Hi, collectors keep asking us for a bare skeleton figure that they can dress themselves: a small humanoid robot frame, posed by hand, no motors, with their own printed armour shells screwed on. It also has to look like a machine with nothing on it, so when a limb bends, something on the outside should visibly work along with it. Count on 200 a year, sold as a set that goes together without glue.

It should stand 280 to 350 mm tall and weigh no more than 550 g bare. The shells fit M2.5 female threads that face outward. Give us at least 40 of those, from head to toe. A full set of shells weighs 1.5 N, and a hand should hold a 10 g prop in jointed fingers. It has to keep any pose in the air, even with both legs straight out in front, stand on its own two feet, and hang from a thread behind the neck at shows. Knees and elbows should fold by at least 100°. People will grab it by a hand or a foot, so 5 N there in any direction mustn't break it. We want one red eye that lights for at least 10 hours on a cell the owner can change. It lives indoors, on a shelf. When a joint goes slack, the owner must be able to tighten it with small hand tools.

We're a two-person figure workshop and build by hand. We can look after three or four small production tools at most, jigs and cutters aside, so don't plan on one for every shape.

**Design reasoning**

**Holding a pose without motors**

At the brief's limits the dressed figure weighs 0.55 kg × 9.81 + 1.5 N = 6.9 N. I estimate a leg at 100 g, plus 25 g of shells, with its centre 80 mm from the hip. Held straight forward it asks 0.125 × 9.81 × 80 = 98 N·mm of the hip. The hips lie 7.5 mm behind the waist's ball, so both legs ask 2 × 0.125 × 9.81 × 72.5 = 178 N·mm of it. An arm of 70 g with its shells, centred 50 mm out, and the prop 110 mm out ask 34 + 11 = 45 N·mm of the shoulder. I want twice the load at hips and shoulders.

Toothed joints would hold without wear, but teeth of 1 mm pitch at 4 mm radius give 14° steps, too coarse for posing. So every joint holds by friction, outside the fingers mostly on a screw that can be tightened. I assume a friction coefficient of 0.2 and must test it.

Aluminium links would be stiffer, but weigh 2.7 times as much as nylon, and each joint would have to grip harder to carry them. The links are nylon brackets, spaced apart by brass sleeves with screws through them.

**Two balls in each hip**

A hip has to swing far forward and also spread sideways. A clamped ball turns freely about its own stud but leans only some 20° across it, so one ball can't do both. Three hinges in a row could, with three bolts to set and no spare freedom. I use two 7 mm steel balls joined by a nylon block. The inner stud points sideways and gives the swing. The outer ball is gripped from front and back, so its neck can sweep sideways between the halves: 50° at the hip and 45° at the shoulder. There the stud lands on a deep web of the block's cover. A dowel through the outer ball rocks 12° in a funnel and ends the twist.

Two socket halves pressed on a 7 mm ball with force F hold 2 × 0.2 × F × 3.5 mm. A hip needs 200 N·mm, so 143 N; a shoulder 90 N·mm, so 64 N. The outer balls turn about the clamp's own line, where the friction acts at only some 2.6 mm, so they take 192 N and 87 N. M2 screws on wave washers set this. The waist has one ball between two bolts. Three disc springs in series under each thumb nut give 94 N a side: 2 × 0.2 × 188 × 3.5 = 263 N·mm against 178. The stack keeps its force while the nylon settles.

The studs are tempered 42CrMo4 steel. Their hexagons are pressed into broached pockets 0.08 mm under size, because play there would show at the foot.

**Cylinders that follow, and a knee in two halves**

For the machine look I hang sixteen passive cylinders across the joints. Each has a nickelled brass barrel, a stainless rod and 18 mm of stroke. That stroke settles the knee. With one plain hinge, the thigh's cylinder would have to lengthen by 26 mm over 116°. So a guard sits between thigh and shin on the same M4 bolt. It takes 54° of the bend, for which the upper cylinder needs 14 mm, and the shin takes the other 62°. Two radial lands meet at full bend.

The knee's two tongues lie side by side, 3.75 mm thick each. The thigh's is the worse: 5 N sideways at the sole, 106 mm from its root, over 11 × 3.75² / 6 = 25.8 mm³ gives 21 MPa, half of the 42 MPa I count on across printed layers. In a crouch with the knee 40 mm ahead of the load, each knee holds 3.45 × 40 = 138 N·mm. One face of 3.2 mm mean radius does that with 216 N, which an M4 bolt gives easily. Its head and nut both bear on the guard, so posing doesn't undo them. Elbows and forefeet use the same kind of bolt. The chest hinge gets an M3, since it carries both legs; neck, wrists, ankles and toes turn on M2 screws with lock nuts, and the fingers on pressed spring pins.

**Standing on hinged feet**

The front claws stand 35 mm ahead of the ankle pin. With the weight right over them, each ankle holds 6.9 × 35 / 2 = 121 N·mm. Two disc springs nested at each end of the pin give 188 N, and 188 × 0.2 × 1.85 mm × 2 faces = 139 N·mm. One cheek of the fork is slit so that the springs can close it. The toe has one spring at each end: 94 × 0.2 × 1.67 × 2 = 63 N·mm. That carries half the weight only 18 mm ahead of the toe's pin, or 28 mm ahead of the ankle. Leaning further folds the toe. A rigid foot would stand better, but I keep the hinge for stepping and kneeling.

Head and hands turn on brass bushes in reamed holes. A coil spring round each bush presses with 15 N, and its friction doesn't depend on how tight the screw is.

**Fifty-three shapes, two hundred sets**

There are 53 different nylon brackets, at 200 to 1,600 of each a year. Tools for all of them are out of the question, so they are laser-sintered in PA12 and dyed black. Printing allows undercut forks and sockets, but its holes are rough, so I ream the press fits and broach the hexagons. Forks are 0.1 mm wider than their tongues until the bolt draws the slit cheek in. Three small shapes are worth a mould in PA6: finger links (3,600 a year), fingertips (2,000) and cylinder collars (3,200).

Sleeves, barrels and bushes are turned brass. Screws, nuts, disc springs, inserts, pins, pivot balls and the threaded spacers are bought. The sixteen hoses are 1.8 mm solid rubber and carry nothing. They end in knurled ferrules or tight sockets and keep 3 mm of slack where they cross a joint; the belly's two slide in guides instead. The only circuit is a board in the head with lamp, switch, 680 Ω resistor and CR1220 cell, so no wire crosses a joint.

We press studs, finger pins and cylinders together in the workshop and set the inserts with heat; nearly all the rest is screwed. Chest first, then waist and pelvis, the legs with their hip blocks closed round them, head, arms, and last the hoses. For service, the clamp screws stay within reach, a key passes between the fingers to the hand's twist screw, and the cell lies behind a lid with two captive screws.

**Against the brief**

- Height: met. 53 mm from the shoulder balls up to the crest's spacer, 217 down to the ankle pin and 44 to the floor make 314 mm.
- Mass: met on a budget of 464 g; the first set gets weighed.
- Shell threads: met, 49 of M2.5.
- Folding: met, 116° at the knee and 120° at the elbow.
- Something outside that works along: met. Cylinders slide as arms and legs spread, and at wrists, knees and ankles. The elbows have none, but two hoses bow across each.
- Poses in the air: the waist has 1.5 times its load on paper. Chest, hips and shoulders depend on how the owner sets the screws. To be tested, with shells on.
- Prop in the fingers: to be tested on the screws that replace the spring pins; the friction of both is unproven.
- Standing: to be tested. The toes are the limit, as above.
- Hanging: met, by a 1.8 mm eye in the chest's spine. The nylon above it sees 6.9 N / (2 × 1.6 × 4.8 mm²) = 0.4 MPa.
- 5 N at hand or foot: missed. The knee has a factor of two against a sideways push at the sole. But with the hip at the end of its travel, I estimate that the rim of the stud's collar comes to about its strength, and the lug that stops the arched chest to 41 MPa at one corner. The collar is slim so that the hip block can lean. Before release, collar and lug must both get thicker, by how much has still to be worked out, and hips, shoulders and waist, which share that collar, will lose some of their lean. Both get tested first.
- Eye: not shown yet. (3 − 1.8) V / 680 Ω = 1.8 mA, and 38 mAh would last 21 hours. The cell gives less at this current, and 10 hours take 18 mAh. A fresh cell must be run down to see; if it falls short, the board needs a larger resistor.
- Tightening: missed for the fingers, whose slack spring pins have to be replaced. Small screwdrivers, keys and nut drivers tighten the rest. Only the twist of head and hands has no screw for it, because the coil spring fixes the friction. So six steel rings lie in the box, two for each of these joints, 3.7 mm in the bore, 5 mm outside and 0.3 mm thick. The owner lays them under the coil spring to press it harder: it gives 15 N over 2 mm, so each ring adds 0.3 × 7.5 = 2.25 N, or 15%. For this the neck comes off with two screws, and the head comes off the neck with its twist screw; the hand comes off with its twist screw, and two more open it. Before release, and before the moulds for finger links and fingertips are ordered, the finger pins must become small screws that pinch the forks, though their heads need room and may widen the hand. The model still has the spring pins and the thinner collar and lug, and leaves out the six loose rings and the eye's resistor.
- Glue: met, none is used.
- Production tools: met, three moulds.

One more weak spot is the wrist's hose, which bends to a radius of only 2 to 3 mm and may crease. Its ferrules must be moved before release, so that it bows wider.

design.py (build123d, millimetres) builds the pieces and their assembly, and ends with product, the parts list, where each made piece names the folder of its shop programs. Part 1 of 4:

FILE: design.py
"""Ragna Frame RF02: a hand-posed skeleton figure of black nylon and small metal parts.

Every link has its own frame: x toward the figure's left, y to its back, z up, the origin on the link's pivot.
Limb pieces are drawn for the left side. All joints hold by friction; the sixteen cylinders are passive.
"""
import math
from contextlib import contextmanager
from functools import cache, partial

from build123d import *


# ---------------------------------------------------------------- fasteners and fits
SCREW_D, SCREW_PITCH, HEAD_D, HEAD_H = 2, 0.4, 3.5, 1.3  # JIS B 1111 pan head
SCREW_LENGTHS = (4, 5, 6, 8, 10, 12, 14, 16, 18, 20, 22, 25, 28, 30)
CLEAR, PILOT, HEAD_ROOM = 2.3, 1.7, 4  # passing hole, hole for a thread-forming screw, counterbore
NUT_AF, NUT_H, NUT_POCKET = 4, 1.6, 4.1  # ISO 4032 M2; its screw draws it, chamfer first, into a pocket that must grip its 4.3 corners
LOCK_NUT_BODY, LOCK_NUT_H, LOCK_NUT_SPARE = 2, 2.8, 0.3  # M2 nylon-insert nut of the DIN 985 pattern; its screw stands so far out of the ring
WAVE_ROOM = 5.4  # counterbore for the DIN 137 M2 wave washer that keeps a small pivot pressed
INSERT_D, INSERT_L, INSERT_HOLE = 3, 3, 4  # M2 heat-set insert, and the depth of its hole
FLAT_WASHER_T, STUD_WASHER_ROOM = 0.3, 4.8  # ISO 7089 and ISO 7092 M2; the way for the smaller one
BELLEVILLE_D, BELLEVILLE_BORE, BELLEVILLE_H = 4.75, 2.36, 0.28  # disc spring as fitted: pressed 0.1, it gives 94 N
BUSH_HOLE, BUSH_BORE = 3.5, 2.1  # head and hands turn on a brass bush in a reamed hole
BUSH_D = BUSH_HOLE - 0.03
COIL_WIRE, COIL_D, COIL_TURNS, COIL_FREE, COIL_L = 0.6, 5, 2, 5.3, 3.3  # the spring on that bush, 15 N as fitted
TWIST_SCREW_L, NECK_SCREW_L, CAP_HEAD_D, CAP_HEAD_H, KEY_HOLE = 10, 14, 3.8, 2, 2.2  # ISO 4762 M2, drawn tight on the bush; the way for its 1.5 hexagon key
NUT_SINK, SOCKET_ROOM = 0.8, 7.4  # depth of the pocket that holds a nut; room for the 4 mm nut driver
BOLT_D, BOLT_CLEAR, WAVE_T = 4, 4.3, 0.5
CHEST_BOLT_D, CHEST_CLEAR, CHEST_TONGUE, WASHER_T = 3, 3.3, 3.6, 0.5  # the chest's pivot carries both legs
MOUNT_AF, MOUNT_H, MOUNT_D, MOUNT_PILOT, MOUNT_ROOM = 5, 5, 2.5, 2.1, 6.2  # the shells screw to these M2.5 spacers
MOUNT_STUD, HEAD_MOUNT_STUD = 5, 4  # on the head, lamp and board leave room for a shorter stud only
SPACER_AF, SPACER_H = 4, 5
SLEEVE_D, SHORT_SLEEVE, MID_SLEEVE, LONG_SLEEVE = 4.7, 4, 6, 16
FAT_SLEEVE_D, FAT_SLEEVE = 7, 10
FERRULE_D, FERRULE_H, HOSE_D, HOSE_SOCKET, HOSE_GRIP = 3.8, 4, 1.8, 1.6, 4
FERRULE_REACH = 1.5  # its screw fills so much of a ferrule; the hose is screwed into the other six turns, whose crests bite 0.1 a side
PLAY, SLIT, CLAMP_GAP = 0.2, 0.5, 0.3  # running play; slit that lets a cheek flex; half the gap of a ball clamp
PRINT_PLAY, MOULD_PLAY, COVER_GAP = 0.3, 0.15, 0.8  # round a tongue; travel that a block's cover has left to clamp its ball
SIDE_PLAY, LEAD_IN = 0.1, 0.3  # a fork is so much wider than its tongue until the bolt draws the slit cheek in; chamfer on tongues and pockets
EDGE = 0.6  # facet on the nylon pieces

# ---------------------------------------------------------------- ball studs
BALL_D, NECK_D, NECK_FILLET, NECK_END, STUD_AF, STUD_TAP = 7, 3.2, 0.6, 4.5, 5, 4.5
SHORT_STUD, LONG_STUD, STUD_CORNERS = 11.5, 18, 5.6  # from the ball's centre to the end of the hexagon; across its turned corners
STUD_POCKET = STUD_AF - 0.08  # the hexagon is pressed into a broached pocket, and keys its link without play
BROACH_STOCK = 0.08  # the pocket is drawn as printed, so much narrower than the broach leaves it
STUD_SEAT, SOCKET_MOUTH = 7.5, 50  # where a short stud's link begins; half angle of a socket's mouth
STUD_MOUTH, STUD_COLLAR, STUD_WALL = 6, (7.2, 10), 1.7  # the pocket runs on in a conical collar, to this far from the ball; nylon between the stud's end and its screw's washer
DOWEL_D, DOWEL_HOLE, DOWEL_L, DOWEL_OUT = 2, 1.98, 10, 7  # the dowel across a limb's ball, and how far it reaches from the centre
DOWEL_PLAY = 12  # degrees that it rocks in the block's funnel: the stop of the limb's twist and lean

# ---------------------------------------------------------------- cylinders
CAP_D, CAP_L, EYE_R, EYE_T = 7, 8, 2.8, 3
BARREL_D, BARREL_L, BARREL_BORE, SPIGOT_L, SPIGOT_D, SPIGOT_LEAD = 6.2, 12.5, 3.5, 3, 5.08, 0.3
SOCKET_D, SOCKET_L, COLLAR_L, GUIDE_D, CAP_RECESS = 5, 3.2, 4.8, 2.6, 0.7
ROD_D, ROD_L, ROD_HEAD_D, ROD_HEAD_H, ROD_GRIP = 2.4, 24, 3.3, 1.4, 3
ROD_HOLE = 25.4 * 3 / 32 - 0.03  # the 3/32 inch reamer, 0.03 under; the rod's knurl bites 0.1 a side deeper than drawn
END_L, KNEE_END_L, KNEE_END_SCREW = 7, 11, 5.6
PIVOT_BALL_D, PIVOT_BALL_TOP, PIVOT_BALL_FOOT, RING_R, RING_T = 4.8, 1.7, 3, 3.9, 2.6
RING_SLIT = 0.5  # lets a ring's outer lip spring over its pivot ball
RING_BACK, RING_THROAT = 1.9, (3.7, 4.1)  # behind the ball the seat closes to this oval, across and along the cylinder, which only the ball's foot passes
SWIVEL_D, FORK_IN, FORK_OUT, EYE_BITE = 5.4, 1.7, 3.2, 7.4
BALL_BITE = 5.4  # nylon under a pivot ball, for its screw

# ---------------------------------------------------------------- chest, about the middle of the shoulder balls
SHOULDER_X, ROOT_HALF, ROOT_TOP, ROOT_BOTTOM, ROOT_TIE_Y = 20.5, 3.8, 6.5, -5, 5.7
ROOT_SCREW, ROOT_SCREW_TILT = (-7.4, 2.2), 30
COLLAR_X, COLLAR_Y, COLLAR_SEAT, COLLAR_TOP = 8.7, -8, -10, 10
YOKE_TOP, YOKE_BOTTOM = -13, -16
CHEST_MOUNT, KEEL_MOUNT = (19.5, -12, -12), (0, -10.2, -21.5)
CHEST_PIVOT, NECK_PIVOT = (0, 0, -25), (0, 6, 9)
KEEL_SOLE = ((KEEL_MOUNT[1], -24.4), (-5.2, -24))  # lands on the waist when the chest bows
SMALL_TONGUE, SMALL_CHEEK, SMALL_IN, SMALL_OUT = 3, 4.6, 2, 4.2  # radii and half widths of the M2 hinges
BACK_EYE, NECK_EYE, HANGER, SPINE_MOUNT = (15.8, 17, -13), (7.4, 28.6, -9.4), (0, 22, 3.5), (0, 26, -1.5)
CHEST_HOSE, GUIDE_TILT, GUIDE_BORE, GUIDE_L, GUIDE_REACH = (4, -8.2, -16.5), 10, 2.2, 10, 6.5  # a belly hose slides 2 either way in this guide as the chest bends
FRAME_POST, FRAME_POST_D, SEAT_DEPTH = (10.5, 1.4), 5, 0.8  # the frame's posts and the shoulders' sleeves stand in seats on the yoke

# ---------------------------------------------------------------- neck and head
HEAD_PIVOT, NECK_PLATE, NECK_RING_D, NECK_RING_H, NECK_BALL = (0, -5.4, 17), 4.4, 9, 3, (NECK_EYE[0], 2, 12.6)
PEG_D, PEG_H, NECK_PEG = 2.4, 1.2, 6.1  # the stop of the head's turn
SKULL_HALF, SKULL_BACK, SKULL_TOP, FACE_Y, LID_T = 6, 15, 19, -13.7, 1.6
EYE_Y, EYE_Z, LAMP_LEAD, LAMP_PITCH = -11.5, 5.8, 4, 2.5  # the lamp's flange, and its cut leads
BOARD_X, BOARD_T, BOARD_FRONT, BOARD_BACK, BOARD_LOW, BOARD_HIGH = 0.25, 1, -11.3, 14.8, 3.6, 17.6
BOARD_STEP, BOARD_CORNER, CELL_AT, SWITCH_AT = (-6, 9), 0.6, (4.4, 10.6), (13.2, 10.6)
CELL_D, CELL_H, CLIP_T, SWITCH_TRAVEL = 12.5, 2, 0.25, 1.5  # IEC CR1220
SWITCH_HALF, LEVER_L, LEVER_WINDOW = 1.3, 3, ((-1.4, 0.5), 1.9)  # the lever stands 0.9 proud of the lid
LID_SCREW, LID_EAR_R, LID_EAR_T, RETAINER_D, RETAINER_T = (7.1, 10.6), 2.8, 2.4, 3.8, 0.5  # a captive screw on each side of the cell
CREST_HALF, CREST_ROD, CREST_MOUNT, BROW_MOUNT, BROW_TILT = 2, (-10.3, 19.3), (0, -3, 22), (0, -15.6, 11.6), 20
CHIN_Y, CHIN_R, CHIN_TOP = -9.4, 4.2, 3
TEMPLE_T, TEMPLE_PAD, TEMPLE_SCREW = 1.8, 0.9, (10, 2)
CHEEK_POST, CHEEK_LUG, CHEEK_SCREW = (6.6, -12.2, 6.3), 2, (6.8, -12, 4.4)

# ---------------------------------------------------------------- waist, about the chest pivot
WAIST_TIE_X, WAIST_TOP, WAIST_UNDER, WAIST_BOTTOM = 8.8, -3.9, -7.7, -32
WAIST_SCREW = (0, -0.4, WAIST_BOTTOM)
BELLY_X, BELLY_Y, BELLY_SHELF, BELLY_T = 2.6, -4.9, -18.1, 2.9
WAIST_BALL, CLAMP_TILT, CLAMP_SCREW, CLAMP_RISE, CLAMP_FRONT, CLAMP_BACK = (0, 6, -29.5), 12, 5.1, 0.6, -4, 6.4
CLAMP_SPRINGS, CLAMP_RECESS, CLAMP_BOLT_L = 3, 0.6, 16  # disc springs in series under each thumb nut, and how deep they lie in the jaw
CHEST_STOP_TOP, CHEST_STOP_BACK = 8, 8  # the lug, gusseted to the stiff cheek, on which the yoke's tongue lands when the chest arches
BACK_BALL, BACK_LUG, WAIST_MOUNT = (BACK_EYE[0], 18.5, -18.8), 3.3, (0, 7, -15)

# ---------------------------------------------------------------- pelvis, about the waist ball
HIP_BALL, HIP_HALF, HIP_TIE_Y, HIP_SCREW_Y = (7.2, 7.5, -24.5), 3.5, -0.8, 13
PELVIS_DECK, PELVIS_BACK_DECK, HIP_POST_TOP, HIP_CAP_BOTTOM = -10, -17.5, -23, -32.5
HIP_TIE_NUT, HIP_SCREW_NUT = -11.6, -19.6
PELVIS_MOUNT, SIDE_MOUNTS = (10, -7.4, -10), ((17, -1.8, -5.8), (17, 14, -5.8))
SEAT_MOUNTS = ((0, 16, -13), (0, 16, -19.4))

# ---------------------------------------------------------------- hip and shoulder blocks, about the trunk's ball
BLOCK_IN, BLOCK_OUT, BLOCK_BOSS = 4, 6, 9
NUT_BOSS_R, BLOCK_RIB, HUB_FACE, WEB_SPLIT = 3.1, 7.2, 2, 1.8  # wall round a nut pocket; back of the rear rib; face of the hubs; where the cover's web ends
SWIVEL_HUB_R, SWIVEL_RELIEF = 2.3, 0.9  # the cylinder's cap rocks further than the limb can lean
SPREAD_STOP, LIFT_STOP = 50, 45  # degrees at which the limb's stud lands on the cover's web
THIGH_BALL, THIGH_EYE, HIP_MOUNT = (17.3, 0, -4.3), (10, 0, -15), (17.8, -BLOCK_BOSS, -4.4)
HIP_REAR_MOUNT, SHOULDER_REAR_MOUNT = (17.8, BLOCK_BOSS, 1.6), (17.6, BLOCK_BOSS, -9.4)
HIP_SCREWS, HIP_CLAMPS, HIP_HOLE = ((10, 5), (10, -6.6)), ((15.2, -10.9), (26, -1.4)), (24.5, 2.4)
HIP_OUTLINE = ((7.5, 7.4), (14.5, 7.6), (17.5, 5.4), (26.5, 5.4), (29.3, 0), (28.8, -8.6), (22, -13), (16.2, -13.8), (12.6, -18.4), (7.5, -18.4))
ARM_BALL, ARM_EYE, SHOULDER_MOUNT = (21.4, 0, -4.7), (10, 0, -15), (21.6, -BLOCK_BOSS, -3)
SHOULDER_SCREWS, SHOULDER_CLAMPS, SHOULDER_TOP, TOP_MOUNTS = ((10.4, 5.4), (10, -5.9)), ((29.8, -6.3),), 3.9, ((18.4, -0.6), (30.8, -0.6))
SHOULDER_OUTLINE = ((7.5, 6.6), (9, 8.2), (13.2, 8.2), (14.8, 4.7), (35.4, 4.7), (40, 0), (36.6, -4.2), (33, -4.6), (32.4, -10.4), (29, -13), (15.5, -12.8), (12.8, -17.8), (7.5, -17.8))
INNER_FERRULE, OUTER_FERRULE, OUTER_FERRULE_TILT = (11.6, -9.4, 0.6), (32.6, -9.4, 1.2), 30  # of the front hose; the rear one mirrors it

# ---------------------------------------------------------------- arm
ARM_POST_X, ARM_CLAMP_TOP, ARM_CLAMP_BOTTOM, ARM_POST_TOP, ARM_PLATE_T = 10.8, -15, -19.5, -8, 3
ARM_MOUNT, ARM_FERRULES, ARM_FERRULE_Y, ARM_ROD_BALL = (5.4, -1.6, -22.8), (-0.2, 11.2), -5, (-9.6, 4.6, -47.3)
ELBOW, ELBOW_TONGUE, ELBOW_CHEEK, ELBOW_IN, ELBOW_OUT = (6.1, 0, -50.5), 4, 6, 2, 4.6
ROD_BRACKET_R, ELBOW_HEEL_W = 2.6, 3.2  # the straight elbow's stop: a heel on the forearm lands under the bracket of the upper arm's cylinder
ELBOW_HOSE, ELBOW_HOSE_TILT = (6.6, -3, -7.6), 35  # the sockets lean outward, so that the hoses pass the ends of the bolt
SHROUD_D, SHROUD_WINDOW = 6, 1.8  # half shells before the upper arm's ferrules
FOREARM_BACK = 6  # the forearm runs so far behind the elbow's axis
FOREARM_EYE, FAT_SLEEVE_AT, FAT_CAP = (-16.4, 1, -3.6), (-5, -6, -26.5), 4.5
FOREARM_SIDE, FOREARM_FRONT, FOREARM_REAR, PLATE_SCREWS, PLATE_SEAT = 8.5, -5.6, 5.6, ((0, -19), (0, -24.6)), 16.5
FOREARM_MOUNTS, FOREARM_SCREW = ((13.5, -0.6, -10.5), (14.7, 1.4, -33.6)), (3.5, FOREARM_FRONT, -12.5)
PLATE_BOLT, DISC_SCREW, PLATE_END_SCREW = (10.5, FOREARM_REAR, -15.4), (12.7, -5, -35), (15, 2, -41)
PLATE_FERRULE, PLATE_FERRULE_TILT = (9.6, -7.8, -24), 25
WRIST, WRIST_TONGUE, WRIST_CHEEK, WRIST_ROD_BALL = (0, 0, -33), 2.6, 4.2, (-11.4, FOREARM_EYE[1], -7.8)
WRIST_HEEL = 3.2  # the square heels of the fork land on the wrist's disc
HAND_PIVOT, PALM_T, PALM_HUB_R, PALM_POST_Y, PALM_SEAT = (0, 0, -8.5), 3.5, 3.5, 5.3, -1.5
HAND_BUSH, NECK_BUSH = PALM_T + COIL_L, NECK_PLATE + COIL_L  # their lengths fix how far the springs are pressed
RIB_R, RIB_W, RIB_HALF = 3.6, 1.4, 20  # the stop of the hand's twist, and half the angle it takes up
HAND_FERRULE, HAND_BOLT, GUARD_T = (7.4, -8.4, -3), (7.6, 3, -13.5), 2.4
THUMB_ROOT, THUMB_TURN = (-1.8, -9.6, 1.8), (0, 32, -90)
KNUCKLE_Z, FINGER_PITCH, FINGER_W, FINGER_L, TIP_L, TIP_SCREW = -13, 4.6, 4.2, 7, 10, -4.6
FINGER_R, FINGER_TONGUE, FINGER_SLOT, PIN_HOLE, PIN_L, KNUCKLE_PIN_L = 2.5, 1.6, 1, 1.5, 4, 8
PIN_D = 1.58  # a light coiled pin is 1.62 to 1.75 when free and closes up in its hole; drawn nearly closed
FINGERS = ("index", "middle", "ring", "little")
FINGER_YS = [s * PALM_POST_Y + t * FINGER_PITCH / 2 for s in (-1, 1) for t in (-1, 1)]  # two pairs, each on its own pin; the key passes between them

# ---------------------------------------------------------------- leg
NECK_SLANT, THIGH_HEAD_TOP, THIGH_HEAD_BOTTOM, THIGH_FLANGE_T = 27, -13, -19.5, 3
BRACE, BRACE_TOP, BRACE_BOTTOM, BRACE_LUG = (-7.6, 5), -16, -23.5, 4.8  # in the slanted frame of the thigh's neck
KNEE = (4.7, 0, -79.3)
THIGH_FRONT_BALL, THIGH_ROD_BALL, THIGH_MOUNT = (KNEE[0], -9.5, -28.8), (-8.8, 0, -48.8), (6.4, 0, -48)
THIGH_HALF, THIGH_REAR_MOUNT = 3.8, (KNEE[0], 8, -45.6)
KNEE_TIE, THIGH_PLATE_TOP, THIGH_PLATE_BOTTOM, KNEE_PLATE_T = (5.6, -2), -54, -57, 3
KNEE_TONGUE, KNEE_CHEEK, KNEE_IN, KNEE_OUT = 4.3, 6.8, 3.8, 5.8
KNEE_FLARE, KNEE_FILLET = (12, 7), 2.5  # each tongue widens forward and backward by so many degrees, and blends into its block with this radius
KNEE_END_LAND, SHIN_HEAD_LAND = 13.5, 15  # how far from the bolt the lands reach on which the two halves meet at full bend
GUARD_UPPER, GUARD_LOWER, GUARD_MOUNTS = (0, -11.3, 11), (0, -8, -13.9), ((0, -15, 0.7), (0, -15, -9.7))
GUARD_COLLAR, GUARD_COLLAR_H, GUARD_GROOVES = 7.8, 2.6, (-11.8, -10)  # hexagon collars round the guard's mounts; grooves in its cheeks
SHIN_TIE, SHIN_HEAD_TOP, SHIN_HEAD_BOTTOM, SHIN_PLATE_T = (5.6, 3.7), -13, -16, 3
CALF_EYE, SHIN_BRACE, SHIN_ROD_BALL = (0, 14.3, -19), (0, 8, -44), (0, -7.5, -48.3)
SHIN_HOSE, SHIN_GUIDE = (5.45, -3.4, -27.2), (7.2, 2.6, -45.2)
SHIN_MOUNTS = ((-4.2, 2, -32), (4.2, 2, -36))  # inner and outer
ANKLE, HEEL_EYE, ROLL_PIVOT, ROLL_OUT = (0, 0, -54.5), (0, 20.5, -1.6), (0, 0, -13.5), 4.6
ANKLE_OUT, ANKLE_SLIT, ANKLE_SPRINGS = 4.6, 9, 2  # half width of the shin's fork; reach of its slit; disc springs nested under the head, and again under the nut
ROLL_HEAD, ROLL_SEAT, ROLL_SLIT = 3.8, 4.2, -5  # where the roll bolt's head and springs bear; foot of the slit that frees the front cheek
ROLL_BOLT_L, ROLL_SPRINGS = 12, 3  # disc springs in series under its nut
POST_W, POST_END, POST_ROUND, TAIL_SCREW = 5, 2.2, 2, -6.1  # the ankle's square post
FOOT_TOP, FOOT_UNDER, FOOT_FERRULE = 4.6, -0.3, (8.4, 4)
FOREFOOT_PIVOT, FOOT_TONGUE, FOOT_CHEEK, FOOT_IN, FOOT_OUT = (0, 0, -8.3), 3.8, 5.6, 2, 4.4
HEEL_SLANT, HEEL_SHORT_TIE, HEEL_LONG_TIE = 35, (0, 23.6, 0.4), (0, 18, -11.6)  # the seats of the sleeves on the foot
HEEL_PAD, PAD_TILT, PAD_PITCH, PAD_T = (0, 40.2, -4.2), -33, 5.2, 4
HEEL_MOUNT = (-3.4, 33.9, 3.1)
TOE_PIVOT, TOE_TONGUE, TOE_CHEEK, TOE_OUT = (0, 8.5, -9.8), 2.4, 4, 3.8
TOE_SLIT, TOE_SPRINGS = 8.4, 1  # as at the ankle
TOE_MOUNT, TOE_SCREW, TOE_SIDE_SCREW, TOE_SOLE, TOE_TREAD = (0, -13.8, -3), (0, -21, -5), (3.2, -9.4, -5), -8, -11
STANCE = (-20, 44)  # forefoot and toe when the figure stands: both claws and the heel pad's sole then lie in one plane

# ---------------------------------------------------------------- ranges of the hinges, in degrees
CHEST_RANGE, NECK_RANGE, HEAD_RANGE = (-41, -11), (-24, 27), (-45, 45)
ELBOW_RANGE, WRIST_RANGE, TWIST_RANGE, FINGER_RANGE, THUMB_RANGE = (-120, 0), (-20, 20), (-44, 8), (-5, 90), (-45, 8)
# The hand's twist ends, at every bend of the wrist, before its thumb meets the cylinder and before its hose comes under the forearm plate
GUARD_RANGE, KNEE_RANGE, ANKLE_RANGE, ROLL_RANGE = (0, 54), (-17, 62), (-33, 13), (-12, 12)
FOREFOOT_RANGE, TOE_RANGE = (-75, -17), (-2, 47)
# The balls' travel from the pose: about the named axis, then about the two across it. The cover's web ends the arm's lift,
# and the shoulder's own ball adds 20 degrees more
BALL_RANGES = {
    "waist": ([-24, 36], [-6, 10], [-4, 30]),
    "left shoulder": ([-162, 48], [-8, 20], [-15, 20]), "right shoulder": ([-197, 13], [-20, 20], [-20, 20]),
    "left arm lift": ([-15, 29], [-10, 4], [-6, 7]), "right arm lift": ([-29, 16], [-10, 10], [-6, 7]),
    "left hip": ([-94, 36], [-20, 20], [-18, 18]), "right hip": ([-46, 84], [-20, 20], [-18, 18]),
    "left leg spread": ([-17, 32], [-8, 8], [-6, 10]), "right leg spread": ([-20, 30], [-8, 8], [-10, 10]),
}

# ---------------------------------------------------------------- the pose; pairs are left, right
CHEST_HEIGHT, CHEST_TURN, CHEST_LEAN = 262.1, -18.5, (5.5, 1.5)
POSE = {
    "chest": -26, "waist": (31, 1, -6.5), "neck": 21, "head": 17,
    "shoulder": ((8.5, 3, 12), (-3.5, 0, 47.5)), "lift": ((15.5, 4), (29, 0)), "elbow": (-77, -50), "wrist": (-3, 12), "hand": (0, 0),
    "hip": ((10, 0.5, -6.5), (-3, 6.5, -54)), "spread": ((17.5, 3), (20, 1)), "guard": (21, 15.5), "knee": (-16, 61),
    "ankle": (11, -25), "roll": (3, 8), "forefoot": (-29, -26), "toe": (37, 36),
    "fingers": (((20, 35, 35), (20, 35, 35), (18, 35, 40), (15, 35, 45)), ((0, 5, 30), (3, 17, 50), (8, 22, 55), (12, 25, 50))),
    "thumb": ((0, 20), (0, 5)),
}
# Where the hoses lie in that pose, each as a point and its heading. They are cut 37.5 long at the elbows, 25 at the wrists, 44.5 on the shins,
# 24.5 on the belly and 19.5 on the shoulders. Those held at both ends across a joint keep 3 of slack at the end of its range
BELLY_BOW, SHOULDER_BOW, WRIST_BOW = ((3.9, -7.4, -23.5), (0.2, -0.1, 1)), ((20.7, 2.3), (0.8, 0, 0.5)), ((0.8, -9.2, -32.9), (-0.1, -0.2, -1))
ELBOW_BOWS = (((-13.2, 0.8, 2.8), (-0.1, -0.3, -1)), ((7.9, 3.4, 5), (0.1, 0.1, -1)))  # inner and outer, about the elbow
SHIN_BOWS = (  # outer and inner, on the left leg and on the right
    ([((13.9, -6.4, -40.1), (0.2, -0.1, -1))], [((-5, -9.8, -41.5), (0, 0.1, -1)), ((-5.9, -2.6, -49), (-0.2, 1, -0.2))]),
    ([((13.9, 2.9, -43.4), (0.1, 0.5, -0.9))], [((-8.7, 1.4, -36.4), (-0.4, 0.8, -0.5)), ((-8.7, 8.4, -47.4), (0.3, -0.1, -0.9))]),
)

X, Y, Z = Vector(1, 0, 0), Vector(0, 1, 0), Vector(0, 0, 1)
SIDES, CUT = (1, -1), Mode.SUBTRACT
UP = (Align.CENTER, Align.CENTER, Align.MIN)
FLAT = {"x": Plane.YZ, "y": Plane.XZ, "z": Plane.XY}


# ================================================================ features
def polar(radius, angle, centre=(0, 0)):
    return centre[0] + radius * math.cos(math.radians(angle)), centre[1] + radius * math.sin(math.radians(angle))


def wide(half, centre=0):
    return centre - half, centre + half


def fork_gap(half):
    """Across the slot for a tongue of that half width. The tongue lies against the stiff cheek; the play is at the slit one."""
    return -half - SIDE_PLAY, half


def sided(point, side):
    x, y, z = point
    return Vector(side * x, y, z)


def both(*half):
    """A symmetric outline from its half, which runs from the centre line out and back."""
    return (*half, *((-u, v) for u, v in half[::-1] if u))


def prism(axis, span, sketch, edge=0, mode=Mode.ADD):
    """The sketch, extruded over span along the axis, with both rims chamfered by edge."""
    low, high = sorted(span)
    start = FLAT[axis].offset(-high if axis == "y" else low)
    solid = extrude(start * sketch, amount=high - low, dir=start.z_dir, mode=Mode.PRIVATE).solid()
    if edge:
        ends = solid.faces().filter_by(start).sort_by(Axis(start.origin, start.z_dir))
        solid = solid.chamfer(edge, None, [*ends[0].edges(), *ends[-1].edges()])
    add(solid, mode=mode)


def plate(axis, span, *corners, edge=0, mode=Mode.ADD):
    with BuildSketch() as outline:
        Polygon(*corners, align=None)
    prism(axis, span, outline.sketch, edge, mode)


def block(xs, ys, zs, edge=0, mode=Mode.ADD):
    with Locations((sum(xs) / 2, sum(ys) / 2, sum(zs) / 2)):
        box = Box(*(abs(b - a) for a, b in (xs, ys, zs)), mode=Mode.PRIVATE).solid()
    add(box.chamfer(edge, None, box.edges()) if edge else box, mode=mode)


def disc(axis, span, centre, radius, edge=0, mode=Mode.ADD):
    with BuildSketch() as outline, Locations(tuple(centre)):
        Circle(radius)
    prism(axis, span, outline.sketch, edge, mode)


def bar(axis, span, start, end, radius, edge=0, mode=Mode.ADD):
    """A link with round ends."""
    with BuildSketch() as outline:
        SlotArc(Edge.make_line(tuple(start), tuple(end)), 2 * radius)
    prism(axis, span, outline.sketch, edge, mode)


def facing(at, way, across=None):
    way = Vector(way).normalized()
    across = Vector(across) if across else X if abs(way.X) < 0.7 else Y
    return Plane(Vector(at), across - way * across.dot(way), way)


def boss(at, way, diameter, length, mode=Mode.ADD):
    with Locations(facing(at, way)):
        Cylinder(diameter / 2, length, align=UP, mode=mode)


def hole(at, way, diameter, length):
    boss(at, way, diameter, length, CUT)


def hexagon(at, way, flats, length, across=None, mode=Mode.ADD):
    """Its corners point along across."""
    with BuildSketch() as outline:
        RegularPolygon(flats / 2, 6, major_radius=False)
    add(extrude(facing(at, way, across) * outline.sketch, amount=length, dir=way, mode=Mode.PRIVATE), mode=mode)


def cone(at, way, first, last, length, mode=Mode.ADD):
    with Locations(facing(at, way)):
        Cone(first / 2, last / 2, length, align=UP, mode=mode)


def ball_seat(at, diameter=BALL_D, mouths=(), mouth=SOCKET_MOUTH, reach=6):
    with Locations(facing(at, mouths[0] if mouths else Y)):
        Sphere(diameter / 2, mode=CUT)
    for way in mouths:
        slope = math.tan(math.radians(mouth))
        cone(Vector(at) + way, way, 2 * slope, 2 * slope * reach, reach - 1, CUT)


def mount_hole(at, way, stud=MOUNT_STUD):
    """The pilot of a shell mount that points along way."""
    hole(at, -Vector(way), MOUNT_PILOT, stud + 0.6)


def nut_pocket(seat, way, depth=NUT_SINK, across=Y):
    """Holds an M2 nut that stands on seat, so that a screwdriver alone tightens it."""
    hexagon(seat, way, NUT_POCKET, depth, across, CUT)


def key_pocket(mouth, way, depth, across=X):
    """Takes the hexagon of a ball stud."""
    hexagon(mouth, way, STUD_POCKET - BROACH_STOCK, depth, across, CUT)
    cone(mouth, way, STUD_CORNERS + LEAD_IN, STUD_AF - LEAD_IN, 1.5 * LEAD_IN, CUT)


def stud_collar(way):
    """Carries the pocket of a short stud, whose ball is at the origin, up to the stud's neck."""
    cone(way * STUD_MOUTH, way, *STUD_COLLAR, STUD_SEAT - STUD_MOUTH)


def stud_pocket(way, across):
    key_pocket(way * STUD_MOUTH, way, SHORT_STUD - STUD_MOUTH, across)
    hole(way * SHORT_STUD, way, CLEAR, STUD_WALL)


def hose_socket(mouth, way, bore=HOSE_SOCKET, depth=HOSE_GRIP):
    """Begins a little outside its mouth, whose face may slant."""
    hole(mouth - way * 0.6, way, bore, depth + 0.6)


def hinge_room(axis, span, centre, tongue, first, last, reach, slit=0, play=PRINT_PLAY):
    """The slot of a fork: all that a tongue of that radius sweeps while it points from first to last. Its two ends are the stops.
    The slit, as far out as given, frees one cheek from the stop wall so that the bolt can draw it in."""
    with BuildSketch() as room:
        start, end = polar(tongue, first - 90, centre), polar(tongue, last + 90, centre)
        fan = [polar(reach * 1.1, first + (last - first) * k / 4, centre) for k in range(5)]
        Polygon(centre, start, polar(reach, first, start), *fan, polar(reach, last, end), end, align=None)
        with Locations(tuple(centre)):
            Circle(tongue + play)
    prism(axis, span, room.sketch, mode=CUT)
    if slit:
        disc(axis, (span[0], span[0] + math.copysign(SLIT, span[1] - span[0])), centre, slit, mode=CUT)


def eye_fork(axis, middle, centre, root):
    """Two cheeks for the eye of a cylinder, on an arm that comes from root."""
    bar(axis, wide(FORK_OUT, middle), centre, root, EYE_R - 0.1)


def eye_slot(axis, middle, centre, first, last):
    hinge_room(axis, wide(FORK_IN, middle), centre, EYE_R + PLAY, first, last, EYE_R + 2, play=MOULD_PLAY)
    disc(axis, wide(FORK_OUT, middle), centre, CLEAR / 2, mode=CUT)


def arc_bar(radius, first, last, width, span, mode=Mode.ADD):
    with BuildSketch() as outline:
        with BuildLine(mode=Mode.PRIVATE) as path:
            CenterArc((0, 0), radius, first, last - first)
        SlotArc(path.line.edge(), width)
    prism("z", span, outline.sketch, mode=mode)


def stop_groove(radius, width, first, last, height):
    """An arc in the face at that height, in which a peg of that width runs from first to last."""
    spare = math.degrees(PRINT_PLAY / radius)
    arc_bar(radius, first + spare, last - spare, width + 2 * PRINT_PLAY, (height, height + PEG_H + PRINT_PLAY), CUT)


def mirrored(left):
    with BuildPart() as right:
        mirror(left, about=Plane.YZ)
    return right.part


# ================================================================ chest
ROOT_SCREW_WAY = Vector(0, *polar(1, 90 + ROOT_SCREW_TILT))
ROOT_WASHER = Vector(0, *ROOT_SCREW) - ROOT_SCREW_WAY * WAVE_T
ROOT_SLEEVE_SEAT = ROOT_BOTTOM - MID_SLEEVE
GUIDE_WAY = Rot(0, -GUIDE_TILT, 0).z_axis.direction


def make_yoke():
    with BuildPart() as yoke:
        plate("z", (YOKE_BOTTOM, YOKE_TOP), *both((0, -12.4), (5, -11), (16.5, -9.5), (17.5, 1), (23.4, 3), (23.4, 8.6), (18, 9.5), (9, 9.5), (7, 5), (0, 5)))
        plate("y", (-11, -6), *both((0, -12.4), (14, -13.6), (22.6, -12.6), (17.6, -19.6), (5, -16.6), (0, -16.2)), edge=EDGE)
        plate("z", (-14, -0.5), *both((0, -13), (4.5, -10.6), (4.5, -6.4), (0, -6.4)), edge=EDGE)  # breastbone
        plate("x", wide(2.8), (KEEL_MOUNT[1], -15), *KEEL_SOLE, (-4.8, -20), (-3, -15))
        bar("x", wide(SMALL_IN), CHEST_PIVOT[1:], (0, YOKE_BOTTOM - 1), CHEST_TONGUE, LEAD_IN)
        for s in SIDES:
            plate("y", (-2.4, 5), *((s * x, z) for x, z in ((4.8, -15), (4.8, -19.4), (14, -19.6), (17, -15))), edge=0.4)
            plate("y", (CHEST_MOUNT[1], -9), *((s * x, z) for x, z in ((13.2, -14.5), (13.2, -6.6), (16.4, -2.8), (22.6, -2.8), (23, -13.4), (19, -16.5))), edge=EDGE)
            boss((s * COLLAR_X, COLLAR_Y, YOKE_TOP), Z, 5.6, COLLAR_SEAT - YOKE_TOP)
            boss((s * SHOULDER_X, ROOT_TIE_Y, YOKE_TOP), Z, 6.6, ROOT_SLEEVE_SEAT + SEAT_DEPTH - YOKE_TOP)
            eye_fork("x", s * BACK_EYE[0], BACK_EYE[1:], (12, -9))
            boss(sided(BACK_EYE, s), -s * X, 4.6, EYE_BITE)
            boss(sided(CHEST_MOUNT, s), Y, 5, MOUNT_STUD + 0.6)
            boss(sided(Vector(CHEST_HOSE) + GUIDE_WAY, s), sided(GUIDE_WAY, s), GUIDE_BORE + 1.7, GUIDE_L)
            plate("x", wide(FORK_OUT - 1.2, s * (BACK_EYE[0] - 0.6)), (5, YOKE_TOP - 1), (10.4, -7.6), (12.6, -9.6), (9, YOKE_BOTTOM + 0.4), (5, YOKE_BOTTOM + 0.4))
        for s in SIDES:
            hinge_room("x", wide(FORK_IN, s * BACK_EYE[0]), BACK_EYE[1:], EYE_R + PLAY, 235, 290, EYE_R + 2, play=MOULD_PLAY)
            hole(sided(BACK_EYE, s), s * X, CLEAR, FORK_OUT)
            hole(sided(BACK_EYE, s), -s * X, PILOT, EYE_BITE)
            hole((s * COLLAR_X, COLLAR_Y, COLLAR_SEAT), -Z, CLEAR, 4)
            nut_pocket((s * COLLAR_X, COLLAR_Y, YOKE_TOP), -Z, 8, X)
            hole((s * SHOULDER_X, ROOT_TIE_Y, YOKE_BOTTOM), Z, CLEAR, 6)
            hole((s * SHOULDER_X, ROOT_TIE_Y, YOKE_BOTTOM), -Z, 5.2, 2)
            hole((s * SHOULDER_X, ROOT_TIE_Y, ROOT_SLEEVE_SEAT), Z, SLEEVE_D + PLAY, SEAT_DEPTH)
            hole(sided((*FRAME_POST, YOKE_TOP), s), -Z, FRAME_POST_D + 2 * PLAY, SEAT_DEPTH)
            hole(sided((*FRAME_POST, YOKE_TOP), s), -Z, CLEAR, YOKE_TOP - YOKE_BOTTOM)
            hole(sided((*FRAME_POST, YOKE_BOTTOM), s), -Z, HEAD_ROOM + 0.4, 4)
            mount_hole(sided(CHEST_MOUNT, s), -Y)
            hole((s * 19.8, CHEST_MOUNT[1], -6), Y, 2.8, 3)
            hole((s * 15.9, CHEST_MOUNT[1], -8.6), Y, 2.2, 3)
            hose_socket(sided(CHEST_HOSE, s), sided(GUIDE_WAY, s), GUIDE_BORE, GUIDE_L)
            block((s * 1.2, s * 3.6), (-14, -10.2), (-10.5, -2.6), mode=CUT)  # recesses in the breastbone
        mount_hole(KEEL_MOUNT, -Y)
        disc("x", wide(SMALL_IN), CHEST_PIVOT[1:], CHEST_CLEAR / 2, mode=CUT)
    return yoke.part


def make_chest_frame():
    with BuildPart() as frame:
        inner = SHOULDER_X - ROOT_HALF
        disc("x", wide(13.2), (0, 0), 5.4, EDGE)
        plate("x", wide(7), (-5, -6), (-5, 3), (-3, 4.2), (10, 4.2), (10, -6), edge=EDGE)
        plate("x", wide(3), (8, -6), (8, 3), (17, 1.5), (20, 6), (24, 6), (SPINE_MOUNT[1], 2), (SPINE_MOUNT[1], -10.4), (21, -10.4), edge=EDGE)  # spine with the hanging eye
        bar("x", wide(SMALL_OUT), NECK_PIVOT[1:], (NECK_PIVOT[1], 0), SMALL_CHEEK)
        block(wide(NECK_EYE[0] + FORK_OUT), (20.6, 23.8), (-13.6, -9))
        bar("x", wide(NECK_EYE[0] - FORK_OUT), NECK_EYE[1:], (23, -12), EYE_R - 0.4)
        for s in SIDES:
            disc("z", (YOKE_TOP - SEAT_DEPTH, -3), (s * FRAME_POST[0], FRAME_POST[1]), FRAME_POST_D / 2, LEAD_IN)
            disc("x", (s * 12, s * 14), (0, 0), 4.6)
            disc("x", (s * 13.6, s * (inner - CLAMP_GAP)), (0, 0), 5.4, 0.4)
            plate("x", (s * (inner - 1), s * (SHOULDER_X + ROOT_HALF)), (-3.8, -CLAMP_GAP), (8.6, -CLAMP_GAP), (8.6, ROOT_BOTTOM), (-1, ROOT_BOTTOM), (-3, -6.4), (-6, -6.4),
                  polar(5, 180 + ROOT_SCREW_TILT, (-3.8, -CLAMP_GAP)))
            eye_fork("x", s * NECK_EYE[0], NECK_EYE[1:], (23, -12))
        for s in SIDES:
            hole(sided((*FRAME_POST, YOKE_TOP - SEAT_DEPTH), s), Z, PILOT, 6.6)
            ball_seat((s * SHOULDER_X, 0, 0), mouths=[s * X])
            hole((s * SHOULDER_X, ROOT_TIE_Y, 0), -Z, CLEAR, 6)
            hole((s * SHOULDER_X, *ROOT_SCREW), -ROOT_SCREW_WAY, PILOT, 10)
            hinge_room("x", wide(FORK_IN, s * NECK_EYE[0]), NECK_EYE[1:], EYE_R + PLAY, 100, 145, EYE_R + 2, play=MOULD_PLAY)
            hole(sided(NECK_EYE, s), s * X, CLEAR, FORK_OUT)
            hole(sided(NECK_EYE, s), -s * X, PILOT, EYE_BITE)
        mount_hole(SPINE_MOUNT, Y)
        hinge_room("x", fork_gap(SMALL_IN), NECK_PIVOT[1:], SMALL_TONGUE, 90 + NECK_RANGE[0], 90 + NECK_RANGE[1], 8, slit=5.4)
        disc("x", wide(SMALL_OUT), NECK_PIVOT[1:], CLEAR / 2, mode=CUT)
        disc("x", wide(3), HANGER[1:], 0.9, mode=CUT)
        plate("x", wide(3), (12, -3), (12, 0), (20.4, -2), (20.4, -7), (19, -7), mode=CUT)
    return frame.part


def make_shoulder_cap():
    """Clamps the shoulder ball: its heel is tied down, and the front screw, on a wave washer, draws the gap shut to set the friction."""
    with BuildPart() as cap:
        plate("x", wide(ROOT_HALF), (-4, CLAMP_GAP), polar(5.2, 180 + ROOT_SCREW_TILT, (-4, CLAMP_GAP)), (-9.6, -0.2), (-9, 2), (-4.4, ROOT_TOP), (8.6, ROOT_TOP), (8.6, CLAMP_GAP), edge=EDGE)
        block(wide(ROOT_HALF - EDGE), (4, 8), wide(CLAMP_GAP))
        ball_seat((0, 0, 0), mouths=[X, -X])
        hole((0, ROOT_TIE_Y, ROOT_TOP), -Z, CLEAR, 7)
        hole((0, *ROOT_SCREW), -ROOT_SCREW_WAY, CLEAR, 4)
        hole(ROOT_WASHER, ROOT_SCREW_WAY, WAVE_ROOM, 5)
    return cap.part


def make_collar():
    with BuildPart() as collar:
        under = COLLAR_SEAT + LONG_SLEEVE
        plate("y", (-11.2, -5.8), *both((0, under + 1.6), (COLLAR_X, under + 1.6), (COLLAR_X, COLLAR_TOP), (6.6, COLLAR_TOP), (6.6, 11.4), (2.6, 14.4), (0, 14.4)))
        plate("x", wide(7), (-9.4, 15), (-5.8, 9.6), (-5, 15), mode=CUT)  # room for the neck to nod
        plate("x", wide(2.4), (-10.6, 14), (-12.2, 8), (-11.8, 1.6), (-10.4, -0.2), (-6.4, -0.2), (-6.4, 9), edge=0.4)
        block(wide(1.3), (-13, -10.4), (COLLAR_TOP - 0.4, 15), mode=CUT)  # groove up the middle
        for s in SIDES:
            disc("z", (under, COLLAR_TOP), (s * COLLAR_X, COLLAR_Y), 3, 0.3)
            hole((s * COLLAR_X, COLLAR_Y, under), Z, CLEAR, 5)
    return collar.part


# ================================================================ neck and head
def make_neck():
    with BuildPart() as neck:
        top, half = HEAD_PIVOT[2] - NECK_RING_H, NECK_BALL[0] - PIVOT_BALL_FOOT
        bar("x", wide(SMALL_IN), (0, 0), (0, 10), SMALL_TONGUE, LEAD_IN)
        disc("z", (top - NECK_PLATE, top), HEAD_PIVOT[:2], NECK_RING_D / 2, 0.3)
        disc("x", wide(half), NECK_BALL[1:], 2.1)
        plate("x", wide(half - 1), (-3, 7), (-1.4, 5.4), (2.4, 5.4), (4.6, 10.4), (4.6, 14.6), (3, HEAD_PIVOT[2] - 0.3), (-0.6, HEAD_PIVOT[2] - 0.3), (-0.6, top), (-4.6, top), (-4.6, top - NECK_PLATE))  # its front gussets the shelf
        boss((0, HEAD_PIVOT[1] + NECK_PEG, 16), Z, PEG_D, HEAD_PIVOT[2] + PEG_H - 16)
        disc("x", wide(half), NECK_BALL[1:], CLEAR / 2, mode=CUT)
        disc("x", wide(SMALL_IN), (0, 0), CLEAR / 2, mode=CUT)
        hole((*HEAD_PIVOT[:2], top), -Z, BUSH_HOLE, NECK_PLATE)
        hole((*HEAD_PIVOT[:2], top - NECK_PLATE), -Z, COIL_D + 2 * PLAY, 2 * COIL_L + PLAY)
    return neck.part


BROW_WAY = Vector(0, *polar(1, 90 + BROW_TILT))


def board_outline(spare=0):
    step_y, step_z = BOARD_STEP
    return ((BOARD_FRONT - spare, BOARD_LOW - spare), (BOARD_BACK + spare, BOARD_LOW - spare), (BOARD_BACK + spare, BOARD_HIGH + spare),
            (step_y - spare, BOARD_HIGH + spare), (step_y - spare, step_z + spare), (BOARD_FRONT - spare, step_z + spare))

def make_skull():
    with BuildPart() as skull:
        plate("x", wide(SKULL_HALF), (-9, 0), (-9, 12), (-7.4, 14.5), (-7.4, SKULL_TOP), (SKULL_BACK, SKULL_TOP), (SKULL_BACK, 0), edge=0.4)
        plate("x", wide(4), (-8, 0), (-8.6, -2), (-11.8, -2.8), (FACE_Y, 0.6), (FACE_Y, 10.5), (-8, 13.5), edge=EDGE)  # face
        with BuildSketch() as corners:  # the chin is round
            with Locations((0, CHIN_Y - CHIN_R)):
                Rectangle(3 * CHIN_R, 2 * CHIN_R)
            with Locations((0, CHIN_Y)):
                Circle(CHIN_R, mode=CUT)
        prism("z", wide(CHIN_TOP), corners.sketch, mode=CUT)
        plate("x", wide(CREST_HALF), (-12.9, 9), (-12.9, 21), (-11.2, 22.8), (-7.4, 22.8), (-6.2, 18), (-8, 12))
        plate("x", wide(2.9), (-6.6, 18), (-6.2, CREST_MOUNT[2]), (0.2, CREST_MOUNT[2]), (8, 18), edge=0.4)
        hexagon(BROW_MOUNT, -BROW_WAY, 5.2, HEAD_MOUNT_STUD)
        block(wide(SKULL_HALF + 0.8), (1, 7.6), (0, 2.8), 0.3)  # backs the ends of the stop groove
        for s in SIDES:
            x, y, z = sided(CHEEK_POST, s)
            bar("z", (z + SPACER_H, z + SPACER_H + CHEEK_LUG), (x, y), (s * 4, -9), 2.2)
            plate("x", (s * 3.4, s * 8.8), (CHEEK_SCREW[1], 1.4), (CHEEK_SCREW[1], z - PLAY), (-5, z - PLAY), (-3, 3), (-9.5, 0), edge=0.4)
            boss((s * 5, *TEMPLE_SCREW), s * X, 3.9, CREST_HALF + SPACER_H - 5)
            boss((s * LID_SCREW[0], SKULL_BACK, LID_SCREW[1]), -Y, 2 * LID_EAR_R, INSERT_HOLE + 1.4)
        for s in SIDES:
            hole(sided(CHEEK_POST, s) + Z * SPACER_H, Z, CLEAR, CHEEK_LUG)
            hole(sided(CHEEK_SCREW, s), Y, PILOT, 5.6)
            hole((s * (CREST_HALF + SPACER_H), *TEMPLE_SCREW), -s * X, PILOT, 5)
        plate("x", (BOARD_X - PRINT_PLAY, BOARD_X + BOARD_T + PRINT_PLAY), *board_outline(PRINT_PLAY), mode=CUT)  # the board slides in from behind
        block((-2.2, 4.6), (BOARD_STEP[0] - PRINT_PLAY, SKULL_BACK), (BOARD_LOW + 0.4, BOARD_HIGH - 0.4), mode=CUT)
        block(wide(2.2), (EYE_Y - 1.3, 0), wide(2.2, EYE_Z), mode=CUT)
        hole((0, EYE_Y, EYE_Z), -Y, 3.5, 8)
        hole((0, 0, 0), Z, INSERT_D, INSERT_HOLE + 0.2)  # through into the board's room
        stop_groove(NECK_PEG, PEG_D, 90 - HEAD_RANGE[1], 90 - HEAD_RANGE[0], 0)
        disc("x", wide(CREST_HALF), CREST_ROD, CLEAR / 2, mode=CUT)
        hole(CREST_MOUNT, -Z, MOUNT_PILOT, CREST_MOUNT[2] - BOARD_HIGH + 1)  # through into the board's room
        mount_hole(BROW_MOUNT, BROW_WAY, HEAD_MOUNT_STUD)
        for s in SIDES:
            hole((s * LID_SCREW[0], SKULL_BACK, LID_SCREW[1]), -Y, INSERT_D, INSERT_HOLE + 0.2)
    return skull.part


def make_skull_lid():
    with BuildPart() as lid:
        plate("y", (SKULL_BACK, SKULL_BACK + LID_T), *both((0, 0), (SKULL_HALF, 0), (SKULL_HALF, SKULL_TOP), (0, SKULL_TOP)), edge=0.3)
        for s in SIDES:
            at = (s * LID_SCREW[0], SKULL_BACK, LID_SCREW[1])
            boss(at, Y, 2 * LID_EAR_R, LID_EAR_T)
            hole(at, Y, CLEAR, LID_EAR_T)
            hole(at, Y, RETAINER_D + PLAY, RETAINER_T + PLAY)
        block(LEVER_WINDOW[0], (SKULL_BACK, SKULL_BACK + LID_T), wide(LEVER_WINDOW[1], SWITCH_AT[1]), mode=CUT)
    return lid.part


def make_temple_plate():
    with BuildPart() as temple:
        plate("x", wide(TEMPLE_T / 2), (-12.9, 17.6), (-12.6, 21), (-10, 22.2), (-6, 20.8), (3, 14), (12.8, 3.6), (12.4, -0.1), (5, -0.1), (-3, 7), (-8.4, 12), (-9, 15.4), edge=0.4)
        plate("x", wide(TEMPLE_T / 2 + TEMPLE_PAD), (-6.8, 17), (-4.4, 18), (2, 13.2), (4.4, 8), (1, 5.4), (-6.8, 12), edge=EDGE)
        for at in (CREST_ROD, TEMPLE_SCREW):
            disc("x", wide(TEMPLE_T), at, CLEAR / 2, mode=CUT)
    return temple.part


def make_eye_board():  # its x and y are the head's y and z
    with BuildPart() as board:
        plate("z", (0, BOARD_T), *board_outline())
        fillet(board.edges().filter_by(Axis.Z), BOARD_CORNER)
    return board.part


# ================================================================ waist and pelvis
CLAMP_FRAME = Location(WAIST_BALL, (CLAMP_TILT, 0, 0))
WAIST_MOUTH = Vector(0, *polar(1, 294 - CLAMP_TILT))  # the socket opens toward the pelvis
WAIST_SEAT = WAIST_UNDER - LONG_SLEEVE
WAIST_NUT = -6


def make_waist_top():
    with BuildPart() as top:
        bar("z", (WAIST_UNDER, WAIST_TOP), (-WAIST_TIE_X, 0), (WAIST_TIE_X, 0), 3.3, 0.4)
        bar("x", wide(SMALL_OUT), (0, 0), (0, -6), SMALL_CHEEK)
        block(wide(6), (-9, -2.6), (-12, -3.2), mode=CUT)  # room for the belly hoses
        plate("x", wide(5.4), (-2.3, -7), (5, -7), (WAIST_MOUNT[1], -11), (WAIST_MOUNT[1], -19), (4, WAIST_SEAT + 0.3), (-2.3, WAIST_SEAT + 0.3), edge=EDGE)  # spine
        block(wide(5.6), (-7.4, -1), (BELLY_SHELF, BELLY_SHELF + BELLY_T + NUT_SINK), 0.2)
        plate("x", wide(1.4), (-2, -2.8), (-4.6, -2.8), (-6.6, -3.6), (-6.6, -5.6), (-2, -7.4))  # ledge for the keel, and lug behind the tongue: the chest's stops
        with Locations(Rot(-CHEST_RANGE[0], 0, 0) * Pos(-Vector(CHEST_PIVOT))):
            plate("x", wide(2), *KEEL_SOLE, (-5.2, -20), (KEEL_MOUNT[1], -20), mode=CUT)
        plate("x", (-SMALL_IN + SLIT, SMALL_OUT), (-2, 4), (2, CHEST_STOP_TOP), (5, CHEST_STOP_TOP), (CHEST_STOP_BACK, 1), (WAIST_MOUNT[1], -11), (2, -11))
        hinge_room("x", fork_gap(SMALL_IN), (0, 0), CHEST_TONGUE, 90 - CHEST_RANGE[1], 90 - CHEST_RANGE[0], 8, slit=5.4)
        disc("x", wide(SMALL_OUT), (0, 0), CHEST_CLEAR / 2, mode=CUT)
        hole(-X * SMALL_OUT, -X, 9.2, 9)  # room for the nut driver
        mount_hole(WAIST_MOUNT, Y)
        for s in SIDES:
            hole((s * WAIST_TIE_X, 0, WAIST_UNDER), Z, CLEAR, 4)
            nut_pocket((s * WAIST_TIE_X, 0, WAIST_NUT), Z, 3, X)
            hole((s * BELLY_X, BELLY_Y, BELLY_SHELF), Z, CLEAR, BELLY_T)
            block(wide(NUT_POCKET / 2, s * BELLY_X), (-8, -2.3), (BELLY_SHELF + BELLY_T, BELLY_SHELF + BELLY_T + NUT_SINK), mode=CUT)  # holds the nut
    return top.part


def make_waist_base():
    with BuildPart() as base:
        plate("x", wide(9.4), (-4.6, -27.6), (-4.6, -30.6), (-3, WAIST_BOTTOM), (9, WAIST_BOTTOM), (9, WAIST_SEAT), (-2.3, WAIST_SEAT), (-2.3, -27.6))
        with Locations(CLAMP_FRAME):
            plate("x", wide(10), (-CLAMP_GAP, -8), (9, -8), (9, 8), (-CLAMP_GAP, 8), mode=CUT)
        for s in SIDES:
            disc("z", (WAIST_BOTTOM, WAIST_SEAT), (s * WAIST_TIE_X, 0), 3.4, 0.4)
            plate("z", (-30.4, -26.8), (s * 5, -3), (s * 5.6, -6), (s * 9.6, -5.4), (s * 11.4, -1))
            lug = BACK_BALL[0] - PIVOT_BALL_FOOT
            plate("x", (s * (lug - BACK_LUG), s * lug), (1, -29), (7, -27), (17, -23.4), (21.4, -21), (22, -17.6), (19, -15.4), (13, -15.4), (10, -14.6), (6, -19), (4, WAIST_SEAT - PLAY), (1, WAIST_SEAT - PLAY), edge=0.4)
            boss((s * (lug - 1), *BACK_BALL[1:]), -s * X, 4.4, BALL_BITE - 1)
        for s in SIDES:
            hole((s * WAIST_TIE_X, 0, WAIST_BOTTOM), Z, CLEAR, 9)
            hole((s * lug, *BACK_BALL[1:]), -s * X, PILOT, BALL_BITE)
        hole(WAIST_SCREW, Z, PILOT, 4.6)
        with Locations(CLAMP_FRAME):
            ball_seat((0, 0, 0), mouths=[WAIST_MOUTH], mouth=SOCKET_MOUTH + 3)
            for s in SIDES:
                hole((s * CLAMP_SCREW, 0, CLAMP_RISE), -Y, CLEAR, 7)
                nut_pocket((s * CLAMP_SCREW, CLAMP_FRONT, CLAMP_RISE), -Y, 10, Z)  # keys the bolt's hexagon head
    return base.part


def make_waist_clamp():
    with BuildPart() as clamp:
        plate("y", (CLAMP_GAP, CLAMP_BACK), *both((0, -3), (7.4, -3), (8.8, -1.4), (8.8, 3), (7.2, 4.6), (0, 4.6)), edge=0.4)
        ball_seat((0, 0, 0), mouths=[WAIST_MOUTH], mouth=SOCKET_MOUTH + 3)
        for s in SIDES:
            hole((s * CLAMP_SCREW, 0, CLAMP_RISE), Y, CLEAR, CLAMP_BACK)
            hole((s * CLAMP_SCREW, CLAMP_BACK, CLAMP_RISE), -Y, BELLEVILLE_D + PRINT_PLAY, CLAMP_RECESS)
    return clamp.part


def make_pelvis():
    with BuildPart() as pelvis:
        hip_x, _, hip_z = HIP_BALL
        plate("x", wide(5.8), (-5.6, -17), (-6.4, -9), (-5.2, -STUD_SEAT), (5.2, -STUD_SEAT), (8, PELVIS_DECK), (8, -17), edge=EDGE)
        plate("x", wide(4.6), (-5.6, -17), (-5.6, PELVIS_DECK), (16, PELVIS_DECK), (16, -22.6), (0, -22.6), edge=EDGE)
        stud_collar(-Z)
        block(wide(10.4), (-5, 9), (-17, PELVIS_DECK), EDGE)
        plate("x", wide(3.3), (-4.6, -20), (-4.6, -26.6), (-3.3, -27.6), (-4.4, -29), (-4.4, -32.4), (-1, -33.6), (10, -33.6), (15, -29), (15, -20), edge=0.4)  # keel
        plate("x", wide(3.4), (-5, -10.2), (-8.4, -10.4), (-9.4, -11.6), (-9.4, -16.2), (-7.6, -18), (-4, -21.6), (-4, -17), edge=0.4)  # nose
        block(wide(4), (-10, -8.8), (-14.2, -13.6), mode=CUT)
        block(wide(2.3), (-10, -8.9), (-16.4, -15), mode=CUT)  # panel under the nose's groove
        for s in SIDES:
            plate("y", (PELVIS_MOUNT[1], -4), *((s * x, z) for x, z in ((4.2, -8.6), (8, -6.4), (13, -6.6), (15, -9.6), (14.6, -14.6), (9.4, -17.6), (4.2, -17.8))), edge=EDGE)
            plate("x", (s * 3, s * (hip_x + HIP_HALF)), (2.2, hip_z + CLAMP_GAP), (15.6, hip_z + CLAMP_GAP), (15.6, PELVIS_BACK_DECK), (9.6, PELVIS_BACK_DECK), (8, -16), (2.2, -16))
            plate("x", (s * 3, s * 10.2), (-3.8, HIP_POST_TOP), (3, HIP_POST_TOP), (3, -16), (-2.6, -16), (-3.8, -19))
            boss(sided(PELVIS_MOUNT, s), Y, 5, MOUNT_STUD)
            for x, y, z in SIDE_MOUNTS:
                plate("y", wide(2.6, y), *((s * u, v) for u, v in ((4, -13), (14.6, -13), (x, -9.6), (x, z + 2.6), (13.4, z + 2.6), (x - MOUNT_STUD, z + 1.4), (11.6, PELVIS_DECK), (4, PELVIS_DECK))), edge=0.4)
        for s in SIDES:
            ball_seat(sided(HIP_BALL, s), mouths=[s * X], reach=3.6)
            hole((s * hip_x, HIP_TIE_Y, HIP_POST_TOP), Z, CLEAR, 14)
            hole((s * hip_x, HIP_SCREW_Y, hip_z), Z, CLEAR, 8)
            nut_pocket((s * hip_x, HIP_TIE_Y, HIP_TIE_NUT), Z, -STUD_SEAT - HIP_TIE_NUT)
            nut_pocket((s * hip_x, HIP_SCREW_Y, HIP_SCREW_NUT), Z, 3, X)
            mount_hole(sided(PELVIS_MOUNT, s), -Y)
            hole((s * 9.6, PELVIS_MOUNT[1], -14.8), Y, 2.4, 4)
            for at in SIDE_MOUNTS:
                mount_hole(sided(at, s), s * X)
        for at in SEAT_MOUNTS:
            mount_hole(at, Y)
        stud_pocket(-Z, X)
        hole((0, 0, -SHORT_STUD - STUD_WALL), -Z, STUD_WASHER_ROOM, 22)
    return pelvis.part


def make_hip_cap():
    """Clamps the hip ball: its front is tied to the pelvis through a sleeve, and the rear screw, with a wave washer and a lock nut, sets the friction."""
    with BuildPart() as cap:
        seat, bottom, top = HIP_POST_TOP - MID_SLEEVE, HIP_CAP_BOTTOM, HIP_BALL[2] - CLAMP_GAP
        plate("x", wide(HIP_HALF), (-4.4, seat), (2.2, seat), (2.2, top), (15.6, top), (15.6, bottom), (-4.4, bottom), edge=0.4)
        ball_seat((0, *HIP_BALL[1:]), mouths=[X, -X])
        for y in (HIP_TIE_Y, HIP_SCREW_Y):
            hole((0, y, bottom), Z, CLEAR, 8)
        hole((0, HIP_TIE_Y, bottom), Z, HEAD_ROOM, 1)
        block(wide(HIP_HALF), wide(WAVE_ROOM / 2, HIP_SCREW_Y), (bottom, bottom + 1 + WAVE_T), mode=CUT)
    return cap.part


# ================================================================ hip and shoulder blocks
def stop_face(ball, angle, reach):
    """The two ends of the line on which a limb's stud lands when it stands at that angle from plumb."""
    start = polar(STUD_CORNERS / 2, angle, ball[::2])
    return polar(reach, angle - 90, start), start


HIP_WEB = ((15.2, -1.6), (15.2, 4.8), (26.2, 4.8), (28.7, -0.1), *stop_face(THIGH_BALL, NECK_SLANT + SPREAD_STOP, 10.7))
SHOULDER_WEB = ((23.4, 0.4), (27.6, 0.4), (27.6, -2.6), (31.8, -2.6), (32, -5.6), (31.6, -7.6), *stop_face(ARM_BALL, LIFT_STOP, 10.2))
